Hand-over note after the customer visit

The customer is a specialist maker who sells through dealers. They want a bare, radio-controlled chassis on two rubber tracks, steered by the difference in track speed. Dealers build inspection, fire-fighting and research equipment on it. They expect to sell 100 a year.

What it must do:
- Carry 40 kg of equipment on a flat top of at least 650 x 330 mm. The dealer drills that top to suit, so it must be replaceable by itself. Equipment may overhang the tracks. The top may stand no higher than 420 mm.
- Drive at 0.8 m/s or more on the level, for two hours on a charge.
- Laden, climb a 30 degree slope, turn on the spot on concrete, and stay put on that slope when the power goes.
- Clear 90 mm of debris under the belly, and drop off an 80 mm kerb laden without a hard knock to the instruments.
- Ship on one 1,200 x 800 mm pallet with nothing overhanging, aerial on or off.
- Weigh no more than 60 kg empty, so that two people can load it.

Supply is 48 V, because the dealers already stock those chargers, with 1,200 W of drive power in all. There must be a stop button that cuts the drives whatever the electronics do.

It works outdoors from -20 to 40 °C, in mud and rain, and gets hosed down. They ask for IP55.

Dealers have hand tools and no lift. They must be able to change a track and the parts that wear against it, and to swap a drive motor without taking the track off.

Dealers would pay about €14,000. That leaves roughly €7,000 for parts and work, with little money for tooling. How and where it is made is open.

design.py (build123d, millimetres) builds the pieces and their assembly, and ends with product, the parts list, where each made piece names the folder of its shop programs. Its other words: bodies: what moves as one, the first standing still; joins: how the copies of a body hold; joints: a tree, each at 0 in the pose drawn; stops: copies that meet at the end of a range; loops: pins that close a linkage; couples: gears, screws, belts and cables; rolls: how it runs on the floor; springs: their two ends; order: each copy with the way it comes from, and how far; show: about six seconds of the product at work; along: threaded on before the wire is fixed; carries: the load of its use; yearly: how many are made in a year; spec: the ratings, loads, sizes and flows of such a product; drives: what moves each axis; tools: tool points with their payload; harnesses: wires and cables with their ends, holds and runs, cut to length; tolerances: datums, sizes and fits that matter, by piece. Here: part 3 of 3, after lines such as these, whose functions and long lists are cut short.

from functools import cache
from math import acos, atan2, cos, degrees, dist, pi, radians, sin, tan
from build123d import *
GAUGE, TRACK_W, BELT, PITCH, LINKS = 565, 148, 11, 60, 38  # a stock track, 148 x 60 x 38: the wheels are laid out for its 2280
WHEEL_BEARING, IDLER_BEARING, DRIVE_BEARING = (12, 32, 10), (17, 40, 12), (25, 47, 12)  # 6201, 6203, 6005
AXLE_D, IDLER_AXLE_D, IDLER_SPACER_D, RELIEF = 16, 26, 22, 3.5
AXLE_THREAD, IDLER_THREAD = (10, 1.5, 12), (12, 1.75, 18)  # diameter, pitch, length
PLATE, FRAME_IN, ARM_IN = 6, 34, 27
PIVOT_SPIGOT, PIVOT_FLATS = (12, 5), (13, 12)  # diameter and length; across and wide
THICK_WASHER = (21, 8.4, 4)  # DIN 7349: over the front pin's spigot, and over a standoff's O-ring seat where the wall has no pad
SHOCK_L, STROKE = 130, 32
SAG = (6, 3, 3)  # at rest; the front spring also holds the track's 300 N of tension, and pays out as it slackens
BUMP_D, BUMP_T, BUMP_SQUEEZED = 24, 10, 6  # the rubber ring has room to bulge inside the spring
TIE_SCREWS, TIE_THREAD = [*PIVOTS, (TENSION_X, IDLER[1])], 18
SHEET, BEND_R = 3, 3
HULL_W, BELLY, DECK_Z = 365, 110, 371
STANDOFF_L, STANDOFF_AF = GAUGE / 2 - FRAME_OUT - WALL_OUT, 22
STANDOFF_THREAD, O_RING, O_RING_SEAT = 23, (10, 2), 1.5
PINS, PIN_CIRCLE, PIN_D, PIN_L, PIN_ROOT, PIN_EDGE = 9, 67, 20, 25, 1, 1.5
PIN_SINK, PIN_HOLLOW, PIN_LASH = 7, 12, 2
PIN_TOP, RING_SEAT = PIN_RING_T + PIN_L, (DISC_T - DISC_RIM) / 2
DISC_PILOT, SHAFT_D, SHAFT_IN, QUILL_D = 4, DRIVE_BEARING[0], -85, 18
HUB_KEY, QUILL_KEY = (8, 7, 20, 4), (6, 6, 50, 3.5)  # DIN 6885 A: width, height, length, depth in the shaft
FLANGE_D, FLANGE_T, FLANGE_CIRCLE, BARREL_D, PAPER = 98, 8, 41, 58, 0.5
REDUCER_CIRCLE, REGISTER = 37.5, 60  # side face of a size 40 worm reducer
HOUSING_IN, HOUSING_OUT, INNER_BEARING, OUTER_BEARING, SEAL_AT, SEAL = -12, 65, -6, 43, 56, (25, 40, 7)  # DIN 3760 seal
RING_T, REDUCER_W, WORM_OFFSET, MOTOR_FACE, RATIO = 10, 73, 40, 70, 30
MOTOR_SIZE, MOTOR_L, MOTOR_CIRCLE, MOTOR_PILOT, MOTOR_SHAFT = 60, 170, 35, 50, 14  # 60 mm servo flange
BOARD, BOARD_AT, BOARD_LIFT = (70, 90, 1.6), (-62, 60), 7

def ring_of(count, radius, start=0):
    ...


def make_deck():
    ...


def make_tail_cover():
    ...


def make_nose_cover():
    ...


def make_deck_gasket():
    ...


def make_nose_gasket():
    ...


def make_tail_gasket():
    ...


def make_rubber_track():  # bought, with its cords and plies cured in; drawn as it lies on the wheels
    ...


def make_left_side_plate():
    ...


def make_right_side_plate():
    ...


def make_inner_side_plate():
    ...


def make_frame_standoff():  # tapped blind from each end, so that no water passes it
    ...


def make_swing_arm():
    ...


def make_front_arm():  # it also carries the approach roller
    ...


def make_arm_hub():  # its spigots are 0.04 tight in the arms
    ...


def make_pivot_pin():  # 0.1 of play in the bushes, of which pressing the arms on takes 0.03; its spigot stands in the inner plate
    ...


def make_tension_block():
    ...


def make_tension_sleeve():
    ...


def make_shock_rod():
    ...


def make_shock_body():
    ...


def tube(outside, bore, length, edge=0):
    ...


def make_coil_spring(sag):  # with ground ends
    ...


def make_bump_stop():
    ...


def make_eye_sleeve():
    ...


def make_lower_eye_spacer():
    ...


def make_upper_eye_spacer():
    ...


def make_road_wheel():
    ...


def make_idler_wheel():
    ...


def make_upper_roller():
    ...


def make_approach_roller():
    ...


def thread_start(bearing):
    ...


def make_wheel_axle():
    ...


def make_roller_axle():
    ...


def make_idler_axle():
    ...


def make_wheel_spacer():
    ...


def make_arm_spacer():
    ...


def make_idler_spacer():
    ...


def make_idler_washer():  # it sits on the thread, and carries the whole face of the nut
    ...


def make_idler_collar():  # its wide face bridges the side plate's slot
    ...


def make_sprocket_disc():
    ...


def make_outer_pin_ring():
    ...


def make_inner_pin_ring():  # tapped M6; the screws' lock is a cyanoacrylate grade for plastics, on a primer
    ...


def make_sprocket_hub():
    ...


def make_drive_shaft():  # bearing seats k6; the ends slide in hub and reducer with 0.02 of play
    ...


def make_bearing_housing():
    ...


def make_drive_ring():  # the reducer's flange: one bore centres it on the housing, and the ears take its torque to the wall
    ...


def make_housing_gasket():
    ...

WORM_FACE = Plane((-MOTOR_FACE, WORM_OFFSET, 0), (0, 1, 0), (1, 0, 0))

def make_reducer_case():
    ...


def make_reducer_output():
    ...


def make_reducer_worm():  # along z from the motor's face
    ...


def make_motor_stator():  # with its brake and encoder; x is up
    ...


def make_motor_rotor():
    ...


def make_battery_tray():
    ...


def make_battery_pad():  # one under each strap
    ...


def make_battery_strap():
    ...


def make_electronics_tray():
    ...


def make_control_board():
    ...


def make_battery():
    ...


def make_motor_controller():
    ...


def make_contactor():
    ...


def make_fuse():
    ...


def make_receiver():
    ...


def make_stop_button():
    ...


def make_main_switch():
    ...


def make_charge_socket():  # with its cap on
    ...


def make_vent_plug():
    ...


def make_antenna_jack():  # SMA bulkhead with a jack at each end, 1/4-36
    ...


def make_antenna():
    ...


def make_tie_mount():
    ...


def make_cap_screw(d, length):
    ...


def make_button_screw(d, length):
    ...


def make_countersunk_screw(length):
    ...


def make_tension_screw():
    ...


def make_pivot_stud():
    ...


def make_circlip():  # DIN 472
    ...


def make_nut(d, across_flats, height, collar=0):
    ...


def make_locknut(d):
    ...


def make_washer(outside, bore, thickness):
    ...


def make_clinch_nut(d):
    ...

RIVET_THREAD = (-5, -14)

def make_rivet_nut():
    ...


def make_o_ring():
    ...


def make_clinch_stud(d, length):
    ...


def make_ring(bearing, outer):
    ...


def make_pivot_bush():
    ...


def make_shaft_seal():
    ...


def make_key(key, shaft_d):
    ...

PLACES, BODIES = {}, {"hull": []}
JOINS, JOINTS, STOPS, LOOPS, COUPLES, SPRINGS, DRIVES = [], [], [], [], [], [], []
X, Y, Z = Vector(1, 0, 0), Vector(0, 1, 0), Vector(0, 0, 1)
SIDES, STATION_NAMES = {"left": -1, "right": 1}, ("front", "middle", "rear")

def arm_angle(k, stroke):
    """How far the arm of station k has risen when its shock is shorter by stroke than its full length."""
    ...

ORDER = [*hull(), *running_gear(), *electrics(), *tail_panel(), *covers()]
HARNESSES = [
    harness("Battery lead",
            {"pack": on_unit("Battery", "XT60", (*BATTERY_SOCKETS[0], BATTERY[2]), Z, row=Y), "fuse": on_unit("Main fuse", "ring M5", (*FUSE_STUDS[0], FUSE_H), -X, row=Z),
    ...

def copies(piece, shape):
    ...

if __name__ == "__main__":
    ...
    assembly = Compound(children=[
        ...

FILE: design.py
        *copies("Deck", make_deck()),  # Deck
        *copies("Nose cover", make_nose_cover()),  # Nose cover
        *copies("Tail cover", make_tail_cover()),  # Tail cover
        *copies("Deck gasket", make_deck_gasket()),  # Deck gasket
        *copies("Nose gasket", make_nose_gasket()),  # Nose gasket
        *copies("Tail gasket", make_tail_gasket()),  # Tail gasket
        *copies("Battery pad", make_battery_pad()),  # Battery pad
        *copies("Rubber track", make_rubber_track()),  # Rubber track
        *copies("Left side plate", make_left_side_plate()),  # Left side plate
        *copies("Right side plate", make_right_side_plate()),  # Right side plate
        *copies("Inner side plate", make_inner_side_plate()),  # Inner side plate
        *copies("Swing arm", make_swing_arm()),  # Swing arm
        *copies("Front arm", make_front_arm()),  # Front arm
        *copies("Arm hub", make_arm_hub()),  # Arm hub
        *copies("Sprocket disc", make_sprocket_disc()),  # Sprocket disc
        *copies("Bearing housing", make_bearing_housing()),  # Bearing housing
        *copies("Drive ring", make_drive_ring()),  # Drive ring
        *copies("Frame standoff", make_frame_standoff()),  # Frame standoff
        *copies("Pivot pin", make_pivot_pin()),  # Pivot pin
        *copies("Wheel axle", make_wheel_axle()),  # Wheel axle
        *copies("Roller axle", make_roller_axle()),  # Roller axle
        *copies("Idler axle", make_idler_axle()),  # Idler axle
        *copies("Drive shaft", make_drive_shaft()),  # Drive shaft
        *copies("Sprocket hub", make_sprocket_hub()),  # Sprocket hub
        *copies("Tension block", make_tension_block()),  # Tension block
        *copies("Wheel spacer", make_wheel_spacer()),  # Wheel spacer
        *copies("Arm spacer", make_arm_spacer()),  # Arm spacer
        *copies("Idler spacer", make_idler_spacer()),  # Idler spacer
        *copies("Idler washer", make_idler_washer()),  # Idler washer
        *copies("Idler collar", make_idler_collar()),  # Idler collar
        *copies("Tension sleeve", make_tension_sleeve()),  # Tension sleeve
        *copies("Lower eye spacer", make_lower_eye_spacer()),  # Lower eye spacer
        *copies("Upper eye spacer", make_upper_eye_spacer()),  # Upper eye spacer
        *copies("Outer pin ring", make_outer_pin_ring()),  # Outer pin ring
        *copies("Inner pin ring", make_inner_pin_ring()),  # Inner pin ring
        *copies("Shock body", make_shock_body()),  # Shock body
        *copies("Shock rod", make_shock_rod()),  # Shock rod
        *copies("Front coil spring", make_coil_spring(SAG[0])),  # Front coil spring
        *copies("Coil spring", make_coil_spring(SAG[1])),  # Coil spring
        *copies("Eye sleeve", make_eye_sleeve()),  # Eye sleeve
        *copies("Bump stop", make_bump_stop()),  # Bump stop
        *copies("Road wheel", make_road_wheel()),  # Road wheel
        *copies("Idler wheel", make_idler_wheel()),  # Idler wheel
        *copies("Upper roller", make_upper_roller()),  # Upper roller
        *copies("Approach roller", make_approach_roller()),  # Approach roller
        *copies("Housing gasket", make_housing_gasket()),  # Housing gasket
        *copies("Battery tray", make_battery_tray()),  # Battery tray
        *copies("Battery strap", make_battery_strap()),  # Battery strap
        *copies("Electronics tray", make_electronics_tray()),  # Electronics tray
        *copies("Control board", make_control_board()),  # Control board
        *copies("Reducer case", make_reducer_case()),  # Reducer case
        *copies("Reducer output", make_reducer_output()),  # Reducer output
        *copies("Reducer worm", make_reducer_worm()),  # Reducer worm
        *copies("Motor stator", make_motor_stator()),  # Motor stator
        *copies("Motor rotor", make_motor_rotor()),  # Motor rotor
        *copies("Battery", make_battery()),  # Battery
        *copies("Motor controller", make_motor_controller()),  # Motor controller
        *copies("Contactor", make_contactor()),  # Contactor
        *copies("Main fuse", make_fuse()),  # Main fuse
        *copies("Control fuse", make_fuse()),  # Control fuse
        *copies("Charge fuse", make_fuse()),  # Charge fuse
        *copies("Receiver", make_receiver()),  # Receiver
        *copies("Stop button", make_stop_button()),  # Stop button
        *copies("Main switch", make_main_switch()),  # Main switch
        *copies("Charge socket", make_charge_socket()),  # Charge socket
        *copies("Vent plug", make_vent_plug()),  # Vent plug
        *copies("Antenna jack", make_antenna_jack()),  # Antenna jack
        *copies("Antenna", make_antenna()),  # Antenna
        *copies("Switch nut", make_nut(22, 26, 4)),  # Switch nut
        *copies("Socket nut", make_nut(16, 19, 3)),  # Socket nut
        *copies("Vent nut", make_nut(12, 17, 5)),  # Vent nut
        *copies("Antenna nut", make_nut(6.35, 8, 2)),  # Antenna nut
        *copies("Tie mount", make_tie_mount()),  # Tie mount
        *copies("Wheel bearing inner ring", make_ring(WHEEL_BEARING, False)),  # Wheel bearing inner ring
        *copies("Wheel bearing outer ring", make_ring(WHEEL_BEARING, True)),  # Wheel bearing outer ring
        *copies("Idler bearing inner ring", make_ring(IDLER_BEARING, False)),  # Idler bearing inner ring
        *copies("Idler bearing outer ring", make_ring(IDLER_BEARING, True)),  # Idler bearing outer ring
        *copies("Drive bearing inner ring", make_ring(DRIVE_BEARING, False)),  # Drive bearing inner ring
        *copies("Drive bearing outer ring", make_ring(DRIVE_BEARING, True)),  # Drive bearing outer ring
        *copies("Pivot bush", make_pivot_bush()),  # Pivot bush
        *copies("Shaft seal", make_shaft_seal()),  # Shaft seal
        *copies("Hub key", make_key(HUB_KEY, SHAFT_D)),  # Hub key
        *copies("Reducer key", make_key(QUILL_KEY, QUILL_D)),  # Reducer key
        *copies("Circlip", make_circlip()),  # Circlip
        *copies("Pivot stud 8.8, thread lock", make_pivot_stud()),  # Pivot stud 8.8, thread lock
        *copies("Ring nut", make_locknut(6)),  # Ring nut
        *copies("Wheel nut", make_locknut(10)),  # Wheel nut
        *copies("Idler nut", make_locknut(12)),  # Idler nut
        *copies("Frame nut", make_locknut(8)),  # Frame nut
        *copies("Strap nut", make_locknut(5)),  # Strap nut
        *copies("Jam nut", make_nut(8, 13, 6.8)),  # Jam nut
        *copies("Tension screw", make_tension_screw()),  # Tension screw
        *copies("Lower strut bolt", make_button_screw(8, 80)),  # Lower strut bolt
        *copies("Upper strut bolt", make_button_screw(8, 90)),  # Upper strut bolt
        *copies("Pivot screw, thread lock", make_countersunk_screw(20)),  # Pivot screw, thread lock
        *copies("Shaft screw, thread lock", make_countersunk_screw(25)),  # Shaft screw, thread lock
        *copies("Inner plate screw, thread lock", make_button_screw(8, 20)),  # Inner plate screw, thread lock
        *copies("Cover screw, thread lock", make_button_screw(5, 16)),  # Cover screw, thread lock
        *copies("Tray screw, thread lock", make_button_screw(5, 10)),  # Tray screw, thread lock
        *copies("Board screw, thread lock", make_button_screw(3, 6)),  # Board screw, thread lock
        *copies("Frame screw, thread lock", make_cap_screw(8, 25)),  # Frame screw, thread lock
        *copies("Motor screw, thread lock", make_cap_screw(5, 16)),  # Motor screw, thread lock
        *copies("Ring screw, thread lock", make_cap_screw(6, 16)),  # Ring screw, thread lock
        *copies("Housing screw, thread lock", make_cap_screw(6, 25)),  # Housing screw, thread lock
        *copies("Pin screw, thread lock", make_cap_screw(6, 50)),  # Pin screw, thread lock
        *copies("Hub screw, thread lock", make_cap_screw(6, 25)),  # Hub screw, thread lock
        *copies("Unit screw, thread lock", make_cap_screw(4, 10)),  # Unit screw, thread lock
        *copies("Frame washer", make_washer(16, 8.4, 1.6)),  # Frame washer
        *copies("Pivot washer", make_washer(*THICK_WASHER)),  # Pivot washer
        *copies("Wall washer", make_washer(*THICK_WASHER)),  # Wall washer
        *copies("Ring washer", make_washer(12, 6.4, 1.6)),  # Ring washer
        *copies("Skirt washer", make_washer(15, 5.3, 1.2)),  # Skirt washer
        *copies("Housing washer", make_washer(11, 6.7, 1)),  # Housing washer
        *copies("Standoff O-ring", make_o_ring()),  # Standoff O-ring
        *copies("Rivet nut", make_rivet_nut()),  # Rivet nut
        *copies("Clinch nut", make_clinch_nut(5)),  # Clinch nut
        *copies("Tray nut", make_clinch_nut(4)),  # Tray nut
        *copies("Housing nut", make_clinch_nut(6)),  # Housing nut
        *copies("Floor stud", make_clinch_stud(5, 16)),  # Floor stud
        *copies("Ring stud", make_clinch_stud(6, 25)),  # Ring stud
        *copies("Board standoff", tube(4.2, 3, SHEET + BOARD_LIFT)),  # Board standoff
    ])


def thread(d, pitch, start, end, male=False):
    """From and to are heights on the piece's own axis, or points."""
    ends = [(0, 0, p) if isinstance(p, (int, float)) else p for p in (start, end)]
    return {"male": male, "d": d, "pitch": pitch, "from": ends[0], "to": ends[1]}


def show_step(left, right, seconds, lifted=None):
    arms = {f"{side} {name} arm": arm_angle(k, STROKE - BUMP_T + BUMP_SQUEEZED) * (k == lifted) for side in SIDES for k, name in enumerate(STATION_NAMES)}
    return {"move": {"left sprocket": 360 * left, "right sprocket": 360 * right, "roll": round((left + right) / 2 * PINS * PITCH), **arms}, "seconds": seconds, "steady": True}


def made(folder, material, finish, **more):
    return {"folder": folder, "material": material, "finish": finish, **more}


def bought(name, finish="zinc steel", **more):
    return {"bought": name, "finish": finish, **more}


SHEET_ALLOY, BAR_ALLOY, STRONG_ALLOY = "aluminium 5052-H32", "aluminium 6061-T6", "aluminium 7075-T6"
SHAFT_STEEL, FREE_STEEL, PIN_STEEL, ACETAL = "steel C45", "free-cutting steel 11SMnPb30", "stainless steel 303", "acetal (POM)"
POWDER, ANODISED, BLACK_ACETAL, BLACK_ZINC, STAINLESS = "#26272b paint", "black anodised", "#1a1a1c plastic", "blackened steel", "stainless steel"
REDUCER = "worm gearbox reducer NMRV040 30:1, 18 mm hollow output, 60 mm servo flange"
MOTOR = "brushless servo motor 60 mm, 48 V 600 W, 1.9 N m, 3000 rpm, with encoder, thermistor and 2 N m spring brake"
SHOCK = "oil-damped coil-over shock absorber, 130 mm between eyes, 32 mm stroke, 79 N/mm spring, bushed eyes 8 x 24"
AXLE_THREADS = [thread(*AXLE_THREAD[:2], s * thread_start(WHEEL_BEARING), s * (thread_start(WHEEL_BEARING) + AXLE_THREAD[2]), True) for s in (-1, 1)]

REDUCER_THREADS = [*[thread(6, 1, (*at, s * REDUCER_W / 2), (*at, s * (REDUCER_W / 2 - 15))) for at in ring_of(4, REDUCER_CIRCLE, 45) for s in (-1, 1)],
                   *[thread(5, 0.8, WORM_FACE.from_local_coords((*at, 0)), WORM_FACE.from_local_coords((*at, 12))) for at in ring_of(4, MOTOR_CIRCLE, 45)]]

product = {
    "name": "Rubber-tracked robot chassis",
    "yearly": 100,
    "pieces": {
        "Hull tub": made("hull_tub", SHEET_ALLOY, POWDER),
        "Nose frame": made("nose_frame", SHEET_ALLOY, POWDER),
        "Tail frame": made("tail_frame", SHEET_ALLOY, POWDER),
        "Cross member": made("cross_member", SHEET_ALLOY, POWDER),
        "Mount pad": made("mount_pad", SHEET_ALLOY, POWDER),
        "Wall doubler": made("wall_doubler", SHEET_ALLOY, POWDER),
        "Deck": made("deck", SHEET_ALLOY, POWDER),
        "Nose cover": made("nose_cover", SHEET_ALLOY, POWDER),
        "Tail cover": made("tail_cover", SHEET_ALLOY, POWDER),
        "Deck gasket": made("deck_gasket", "foam", "black rubber"),
        "Nose gasket": made("nose_gasket", "foam", "black rubber"),
        "Tail gasket": made("tail_gasket", "foam", "black rubber"),
        "Battery pad": made("battery_pad", "foam", "black rubber"),
        "Left side plate": made("left_side_plate", BAR_ALLOY, ANODISED),
        "Right side plate": made("right_side_plate", BAR_ALLOY, ANODISED),
        "Inner side plate": made("inner_side_plate", BAR_ALLOY, ANODISED),
        "Swing arm": made("swing_arm", BAR_ALLOY, ANODISED),
        "Front arm": made("front_arm", BAR_ALLOY, ANODISED),
        "Arm hub": made("arm_hub", BAR_ALLOY, ANODISED),
        "Sprocket disc": made("sprocket_disc", BAR_ALLOY, ANODISED),
        "Bearing housing": made("bearing_housing", BAR_ALLOY, ANODISED),
        "Drive ring": made("drive_ring", BAR_ALLOY, ANODISED),
        "Frame standoff": made("frame_standoff", STRONG_ALLOY, ANODISED, threads=[thread(8, 1.25, STANDOFF_L, STANDOFF_L - TIE_THREAD), thread(8, 1.25, O_RING_SEAT, STANDOFF_THREAD)]),
        "Pivot pin": made("pivot_pin", PIN_STEEL, STAINLESS, threads=[thread(8, 1.25, -FRAME_IN, TIE_THREAD - FRAME_IN), thread(8, 1.25, FRAME_IN + PIVOT_SPIGOT[1], FRAME_IN - TIE_THREAD)]),
        "Wheel axle": made("wheel_axle", SHAFT_STEEL, BLACK_ZINC, threads=AXLE_THREADS),
        "Roller axle": made("roller_axle", SHAFT_STEEL, BLACK_ZINC, threads=AXLE_THREADS),
        "Idler axle": made("idler_axle", SHAFT_STEEL, BLACK_ZINC, threads=[thread(8, 1.25, X * IDLER_AXLE_D / 2, X * -IDLER_AXLE_D / 2)]),
        "Drive shaft": made("drive_shaft", SHAFT_STEEL, BLACK_ZINC),
        "Sprocket hub": made("sprocket_hub", STRONG_ALLOY, ANODISED),
        "Tension block": made("tension_block", BAR_ALLOY, ANODISED),
        "Wheel spacer": made("wheel_spacer", FREE_STEEL, "zinc steel"),
        "Arm spacer": made("arm_spacer", FREE_STEEL, "zinc steel"),
        "Idler spacer": made("idler_spacer", FREE_STEEL, "zinc steel"),
        "Idler washer": made("idler_washer", FREE_STEEL, "zinc steel"),
        "Idler collar": made("idler_collar", FREE_STEEL, "zinc steel"),
        "Tension sleeve": made("tension_sleeve", FREE_STEEL, BLACK_ZINC),
        "Lower eye spacer": made("lower_eye_spacer", STRONG_ALLOY, ANODISED),
        "Upper eye spacer": made("upper_eye_spacer", STRONG_ALLOY, ANODISED),
        "Outer pin ring": made("outer_pin_ring", ACETAL, BLACK_ACETAL),
        "Inner pin ring": made("inner_pin_ring", ACETAL, BLACK_ACETAL, threads=[thread(6, 1, (*at, 0), (*at, PIN_TOP - PIN_HOLLOW)) for at in ring_of(PINS, PIN_CIRCLE)]),
        "Road wheel": made("road_wheel", ACETAL, BLACK_ACETAL),
        "Idler wheel": made("idler_wheel", ACETAL, BLACK_ACETAL),
        "Upper roller": made("upper_roller", ACETAL, BLACK_ACETAL),
        "Approach roller": made("approach_roller", ACETAL, BLACK_ACETAL),
        "Housing gasket": made("housing_gasket", "card", "dark grey plastic"),
        "Battery tray": made("battery_tray", SHEET_ALLOY, "aluminium"),
        "Battery strap": made("battery_strap", SHEET_ALLOY, "aluminium"),
        "Electronics tray": made("electronics_tray", SHEET_ALLOY, "aluminium"),
        "Control board": made("control_board", "FR4", "green plastic"),
        "Rubber track": bought("endless rubber track 148 x 60 x 38 with aramid cords and two rows of 22 mm drive lugs", "#2c2e35 rubber", material="rubber NR", grams=7400),
        "Shock body": bought(SHOCK, ANODISED, material=BAR_ALLOY, grams=105),
        "Shock rod": bought(SHOCK, "chrome", grams=125),
        "Front coil spring": bought(SHOCK, "chrome", material="spring steel", grams=160),
        "Coil spring": bought(SHOCK, "chrome", material="spring steel", grams=160),
        "Bump stop": bought(SHOCK, "black rubber", material="rubber NR", grams=4),
        "Eye sleeve": bought(SHOCK, grams=19),
        "Reducer case": bought(REDUCER, "aluminium", material="aluminium A380", grams=1200, threads=REDUCER_THREADS),
        "Reducer output": bought(REDUCER, "steel", grams=650),
        "Reducer worm": bought(REDUCER, "steel", grams=195),
        "Motor stator": bought(MOTOR, "black paint", grams=1600),
        "Motor rotor": bought(MOTOR, "steel", grams=540),
        "Battery": bought("lithium-ion battery pack 48 V 15 Ah, with BMS protection and thermistor", "blue plastic", grams=4400),
        "Motor controller": bought("two-channel brushless servo controller 48 V, 2 x 15 A, 30 A peak, with brake outputs and thermistor inputs", "aluminium", grams=750),
        "Contactor": bought("sealed DC contactor 50 A, 48 V 4 W coil", "black plastic", grams=130),
        "Main fuse": bought("bolt-down fuse 30 A 58 V in its holder", "black plastic", grams=35),
        "Control fuse": bought("fuse 2 A 58 V in a stud holder", "black plastic", grams=35),
        "Charge fuse": bought("fuse 5 A 58 V in a stud holder", "black plastic", grams=35),
        "Receiver": bought("2.4 GHz radio receiver 5 V with failsafe and U.FL antenna socket", "black plastic", grams=15),
        "Stop button": bought("emergency stop button 22 mm, latching, 1 NC, IP65", "red plastic", grams=45, threads=[thread(22, 1, 0, -16, True)]),
        "Main switch": bought("rotary battery switch 60 V 100 A, IP65", "black plastic", grams=110, threads=[thread(22, 1, -SHEET, 12, True)]),
        "Charge socket": bought("GX16 two-pin panel socket 7 A with panel seal and cap", "chrome", grams=20, threads=[thread(16, 1, 0, -10, True)]),
        "Vent plug": bought("membrane vent plug M12, IP67", "black plastic", grams=3, threads=[thread(12, 1.5, 0, -10, True)]),
        "Antenna jack": bought("SMA bulkhead jack to jack, with an O-ring in its flange", "brass", grams=4, threads=[thread(6.35, 0.706, -SHEET, 8, True)]),
        "Antenna": bought("2.4 GHz 5 dBi whip antenna, SMA", "black plastic", grams=20, threads=[thread(6.35, 0.706, 2, 9)]),
        "Switch nut": bought("panel nut M22x1", grams=5, threads=[thread(22, 1, 0, 4)]),
        "Socket nut": bought("panel nut M16x1", grams=3, threads=[thread(16, 1, 0, 3)]),
        "Vent nut": bought("gland locknut M12x1.5", "black plastic", grams=1, threads=[thread(12, 1.5, 0, 5)]),
        "Antenna nut": bought("SMA panel nut 1/4-36", "brass", grams=0.5, threads=[thread(6.35, 0.706, 0, 2)]),
        "Tie mount": bought("self-adhesive cable tie mount 25 x 25", "white plastic", material="PA6", grams=1.5),
        "Wheel bearing inner ring": bought("BEARING 6201-2RS, sealed and greased for life", "steel", grams=10),
        "Wheel bearing outer ring": bought("BEARING 6201-2RS, sealed and greased for life", "steel", grams=27),
        "Idler bearing inner ring": bought("BEARING 6203-2RS, sealed and greased for life", "steel", grams=19),
        "Idler bearing outer ring": bought("BEARING 6203-2RS, sealed and greased for life", "steel", grams=46),
        "Drive bearing inner ring": bought("BEARING 6005-2RS, sealed and greased for life", "steel", grams=26),
        "Drive bearing outer ring": bought("BEARING 6005-2RS, sealed and greased for life", "steel", grams=54),
        "Pivot bush": bought("self-lubricating flanged polymer bush 16 x 18 x 12, ISO 3547, bore E10 once pressed in", "dark grey plastic", material="PA6-GF30", grams=1.3),
        "Shaft seal": bought("rotary shaft lip seal DIN 3760 25 x 40 x 7", "black rubber", material="rubber NBR", grams=10),
        "Hub key": bought("parallel key DIN 6885 A 8 x 7 x 20", "steel", material=SHAFT_STEEL, grams=8),
        "Reducer key": bought("parallel key DIN 6885 A 6 x 6 x 50", "steel", material=SHAFT_STEEL, grams=14),
        "Circlip": bought("internal circlip DIN 472 47 x 1.75", "blackened steel", material="spring steel", grams=6, flexible=True),
        "Pivot stud 8.8, thread lock": bought("ROD M8x35"),
        "Ring nut": bought("ISO7040 M6"),
        "Wheel nut": bought("ISO7040 M10"),
        "Idler nut": bought("ISO7040 M12"),
        "Frame nut": bought("ISO7040 M8"),
        "Strap nut": bought("ISO7040 M5"),
        "Jam nut": bought("ISO4032 M8"),
        "Tension screw": bought("ISO4017 M8x110"),
        "Lower strut bolt": bought("ISO7380 M8x80"),
        "Upper strut bolt": bought("ISO7380 M8x90"),
        "Pivot screw, thread lock": bought("ISO10642 M8x20", "blackened steel"),
        "Shaft screw, thread lock": bought("ISO10642 M8x25", "blackened steel"),
        "Inner plate screw, thread lock": bought("ISO7380 M8x20"),
        "Cover screw, thread lock": bought("ISO7380 M5x16", STAINLESS),
        "Tray screw, thread lock": bought("ISO7380 M5x10"),
        "Board screw, thread lock": bought("ISO7380 M3x6"),
        "Frame screw, thread lock": bought("ISO4762 M8x25"),
        "Motor screw, thread lock": bought("ISO4762 M5x16"),
        "Ring screw, thread lock": bought("ISO4762 M6x16"),
        "Housing screw, thread lock": bought("ISO4762 M6x25"),
        "Pin screw, thread lock": bought("ISO4762 M6x50"),
        "Hub screw, thread lock": bought("ISO4762 M6x25"),
        "Unit screw, thread lock": bought("ISO4762 M4x10"),
        "Frame washer": bought("ISO7089 M8"),
        "Pivot washer": bought("thick washer DIN 7349 M8", grams=9),
        "Wall washer": bought("thick washer DIN 7349 M8", grams=9),
        "Ring washer": bought("ISO7089 M6"),
        "Housing washer": bought("bonded seal M6, 6.7 x 11 x 1: steel washer with an NBR lip", grams=0.5),
        "Standoff O-ring": bought("ORING 10x2", "black rubber"),
        "Rivet nut": bought("closed-end rivet nut M5, zinc-plated steel, with a seal under its flat head", grams=3.5, threads=[thread(5, 0.8, *RIVET_THREAD)]),
        "Skirt washer": bought("wide washer DIN 9021 M5, black zinc", "blackened steel", grams=1.4),
        "Clinch nut": bought("CLINCH M5"),
        "Tray nut": bought("CLINCH M4"),
        "Housing nut": bought("CLINCH M6"),
        "Floor stud": bought("STUD M5x16"),
        "Ring stud": bought("STUD M6x25"),
        "Board standoff": bought("STANDOFF M3x10"),
    },
    "bodies": BODIES, "joins": JOINS, "joints": JOINTS, "stops": STOPS, "loops": LOOPS, "couples": COUPLES, "springs": SPRINGS, "drives": DRIVES,
    "rolls": {"along": [-1, 0, 0], "wheels": []},
    "tools": [{"on": "Deck-1", "at": [0, 0, DECK_Z], "payload_kg": 40}],
    "carries": [{"on": ["Deck-1"], "newtons": 400}],
    "harnesses": HARNESSES,
    # The bearing seats are drawn in the middle of their bands
    "tolerances": {
        "Bearing housing": {"general": "ISO 2768-mK", "datums": [[FLANGE_D / 2 - 2, 0, PAPER], [REGISTER / 2, 0, -SHEET]], "features": [{"at": [0, 0, OUTER_BEARING], "size": "JS7", "ra": 0.8}]},
        "Drive shaft": {"general": "ISO 2768-mK", "features": [{"at": [SHAFT_D / 2, 0, z + DRIVE_BEARING[2] / 2], "size": [-0.007, 0.007], "ra": 0.8} for z in (INNER_BEARING, OUTER_BEARING)]},
    },
    "order": ORDER,
    "show": [show_step(1 / 9, 0, 0.4), show_step(1 / 3, -1 / 3, 0.8), *[show_step(k / 2 + 1 / 3, k / 2 - 1 / 3, 0.8, station) for k, station in enumerate((0, 1, 2, None), 1)], show_step(1 / 3, -1 / 3, 2)],
    "spec": {"grams": 60000, "volts": 48, "watts": 1200, "ip": 55, "use": "vehicle, outdoor"},
}
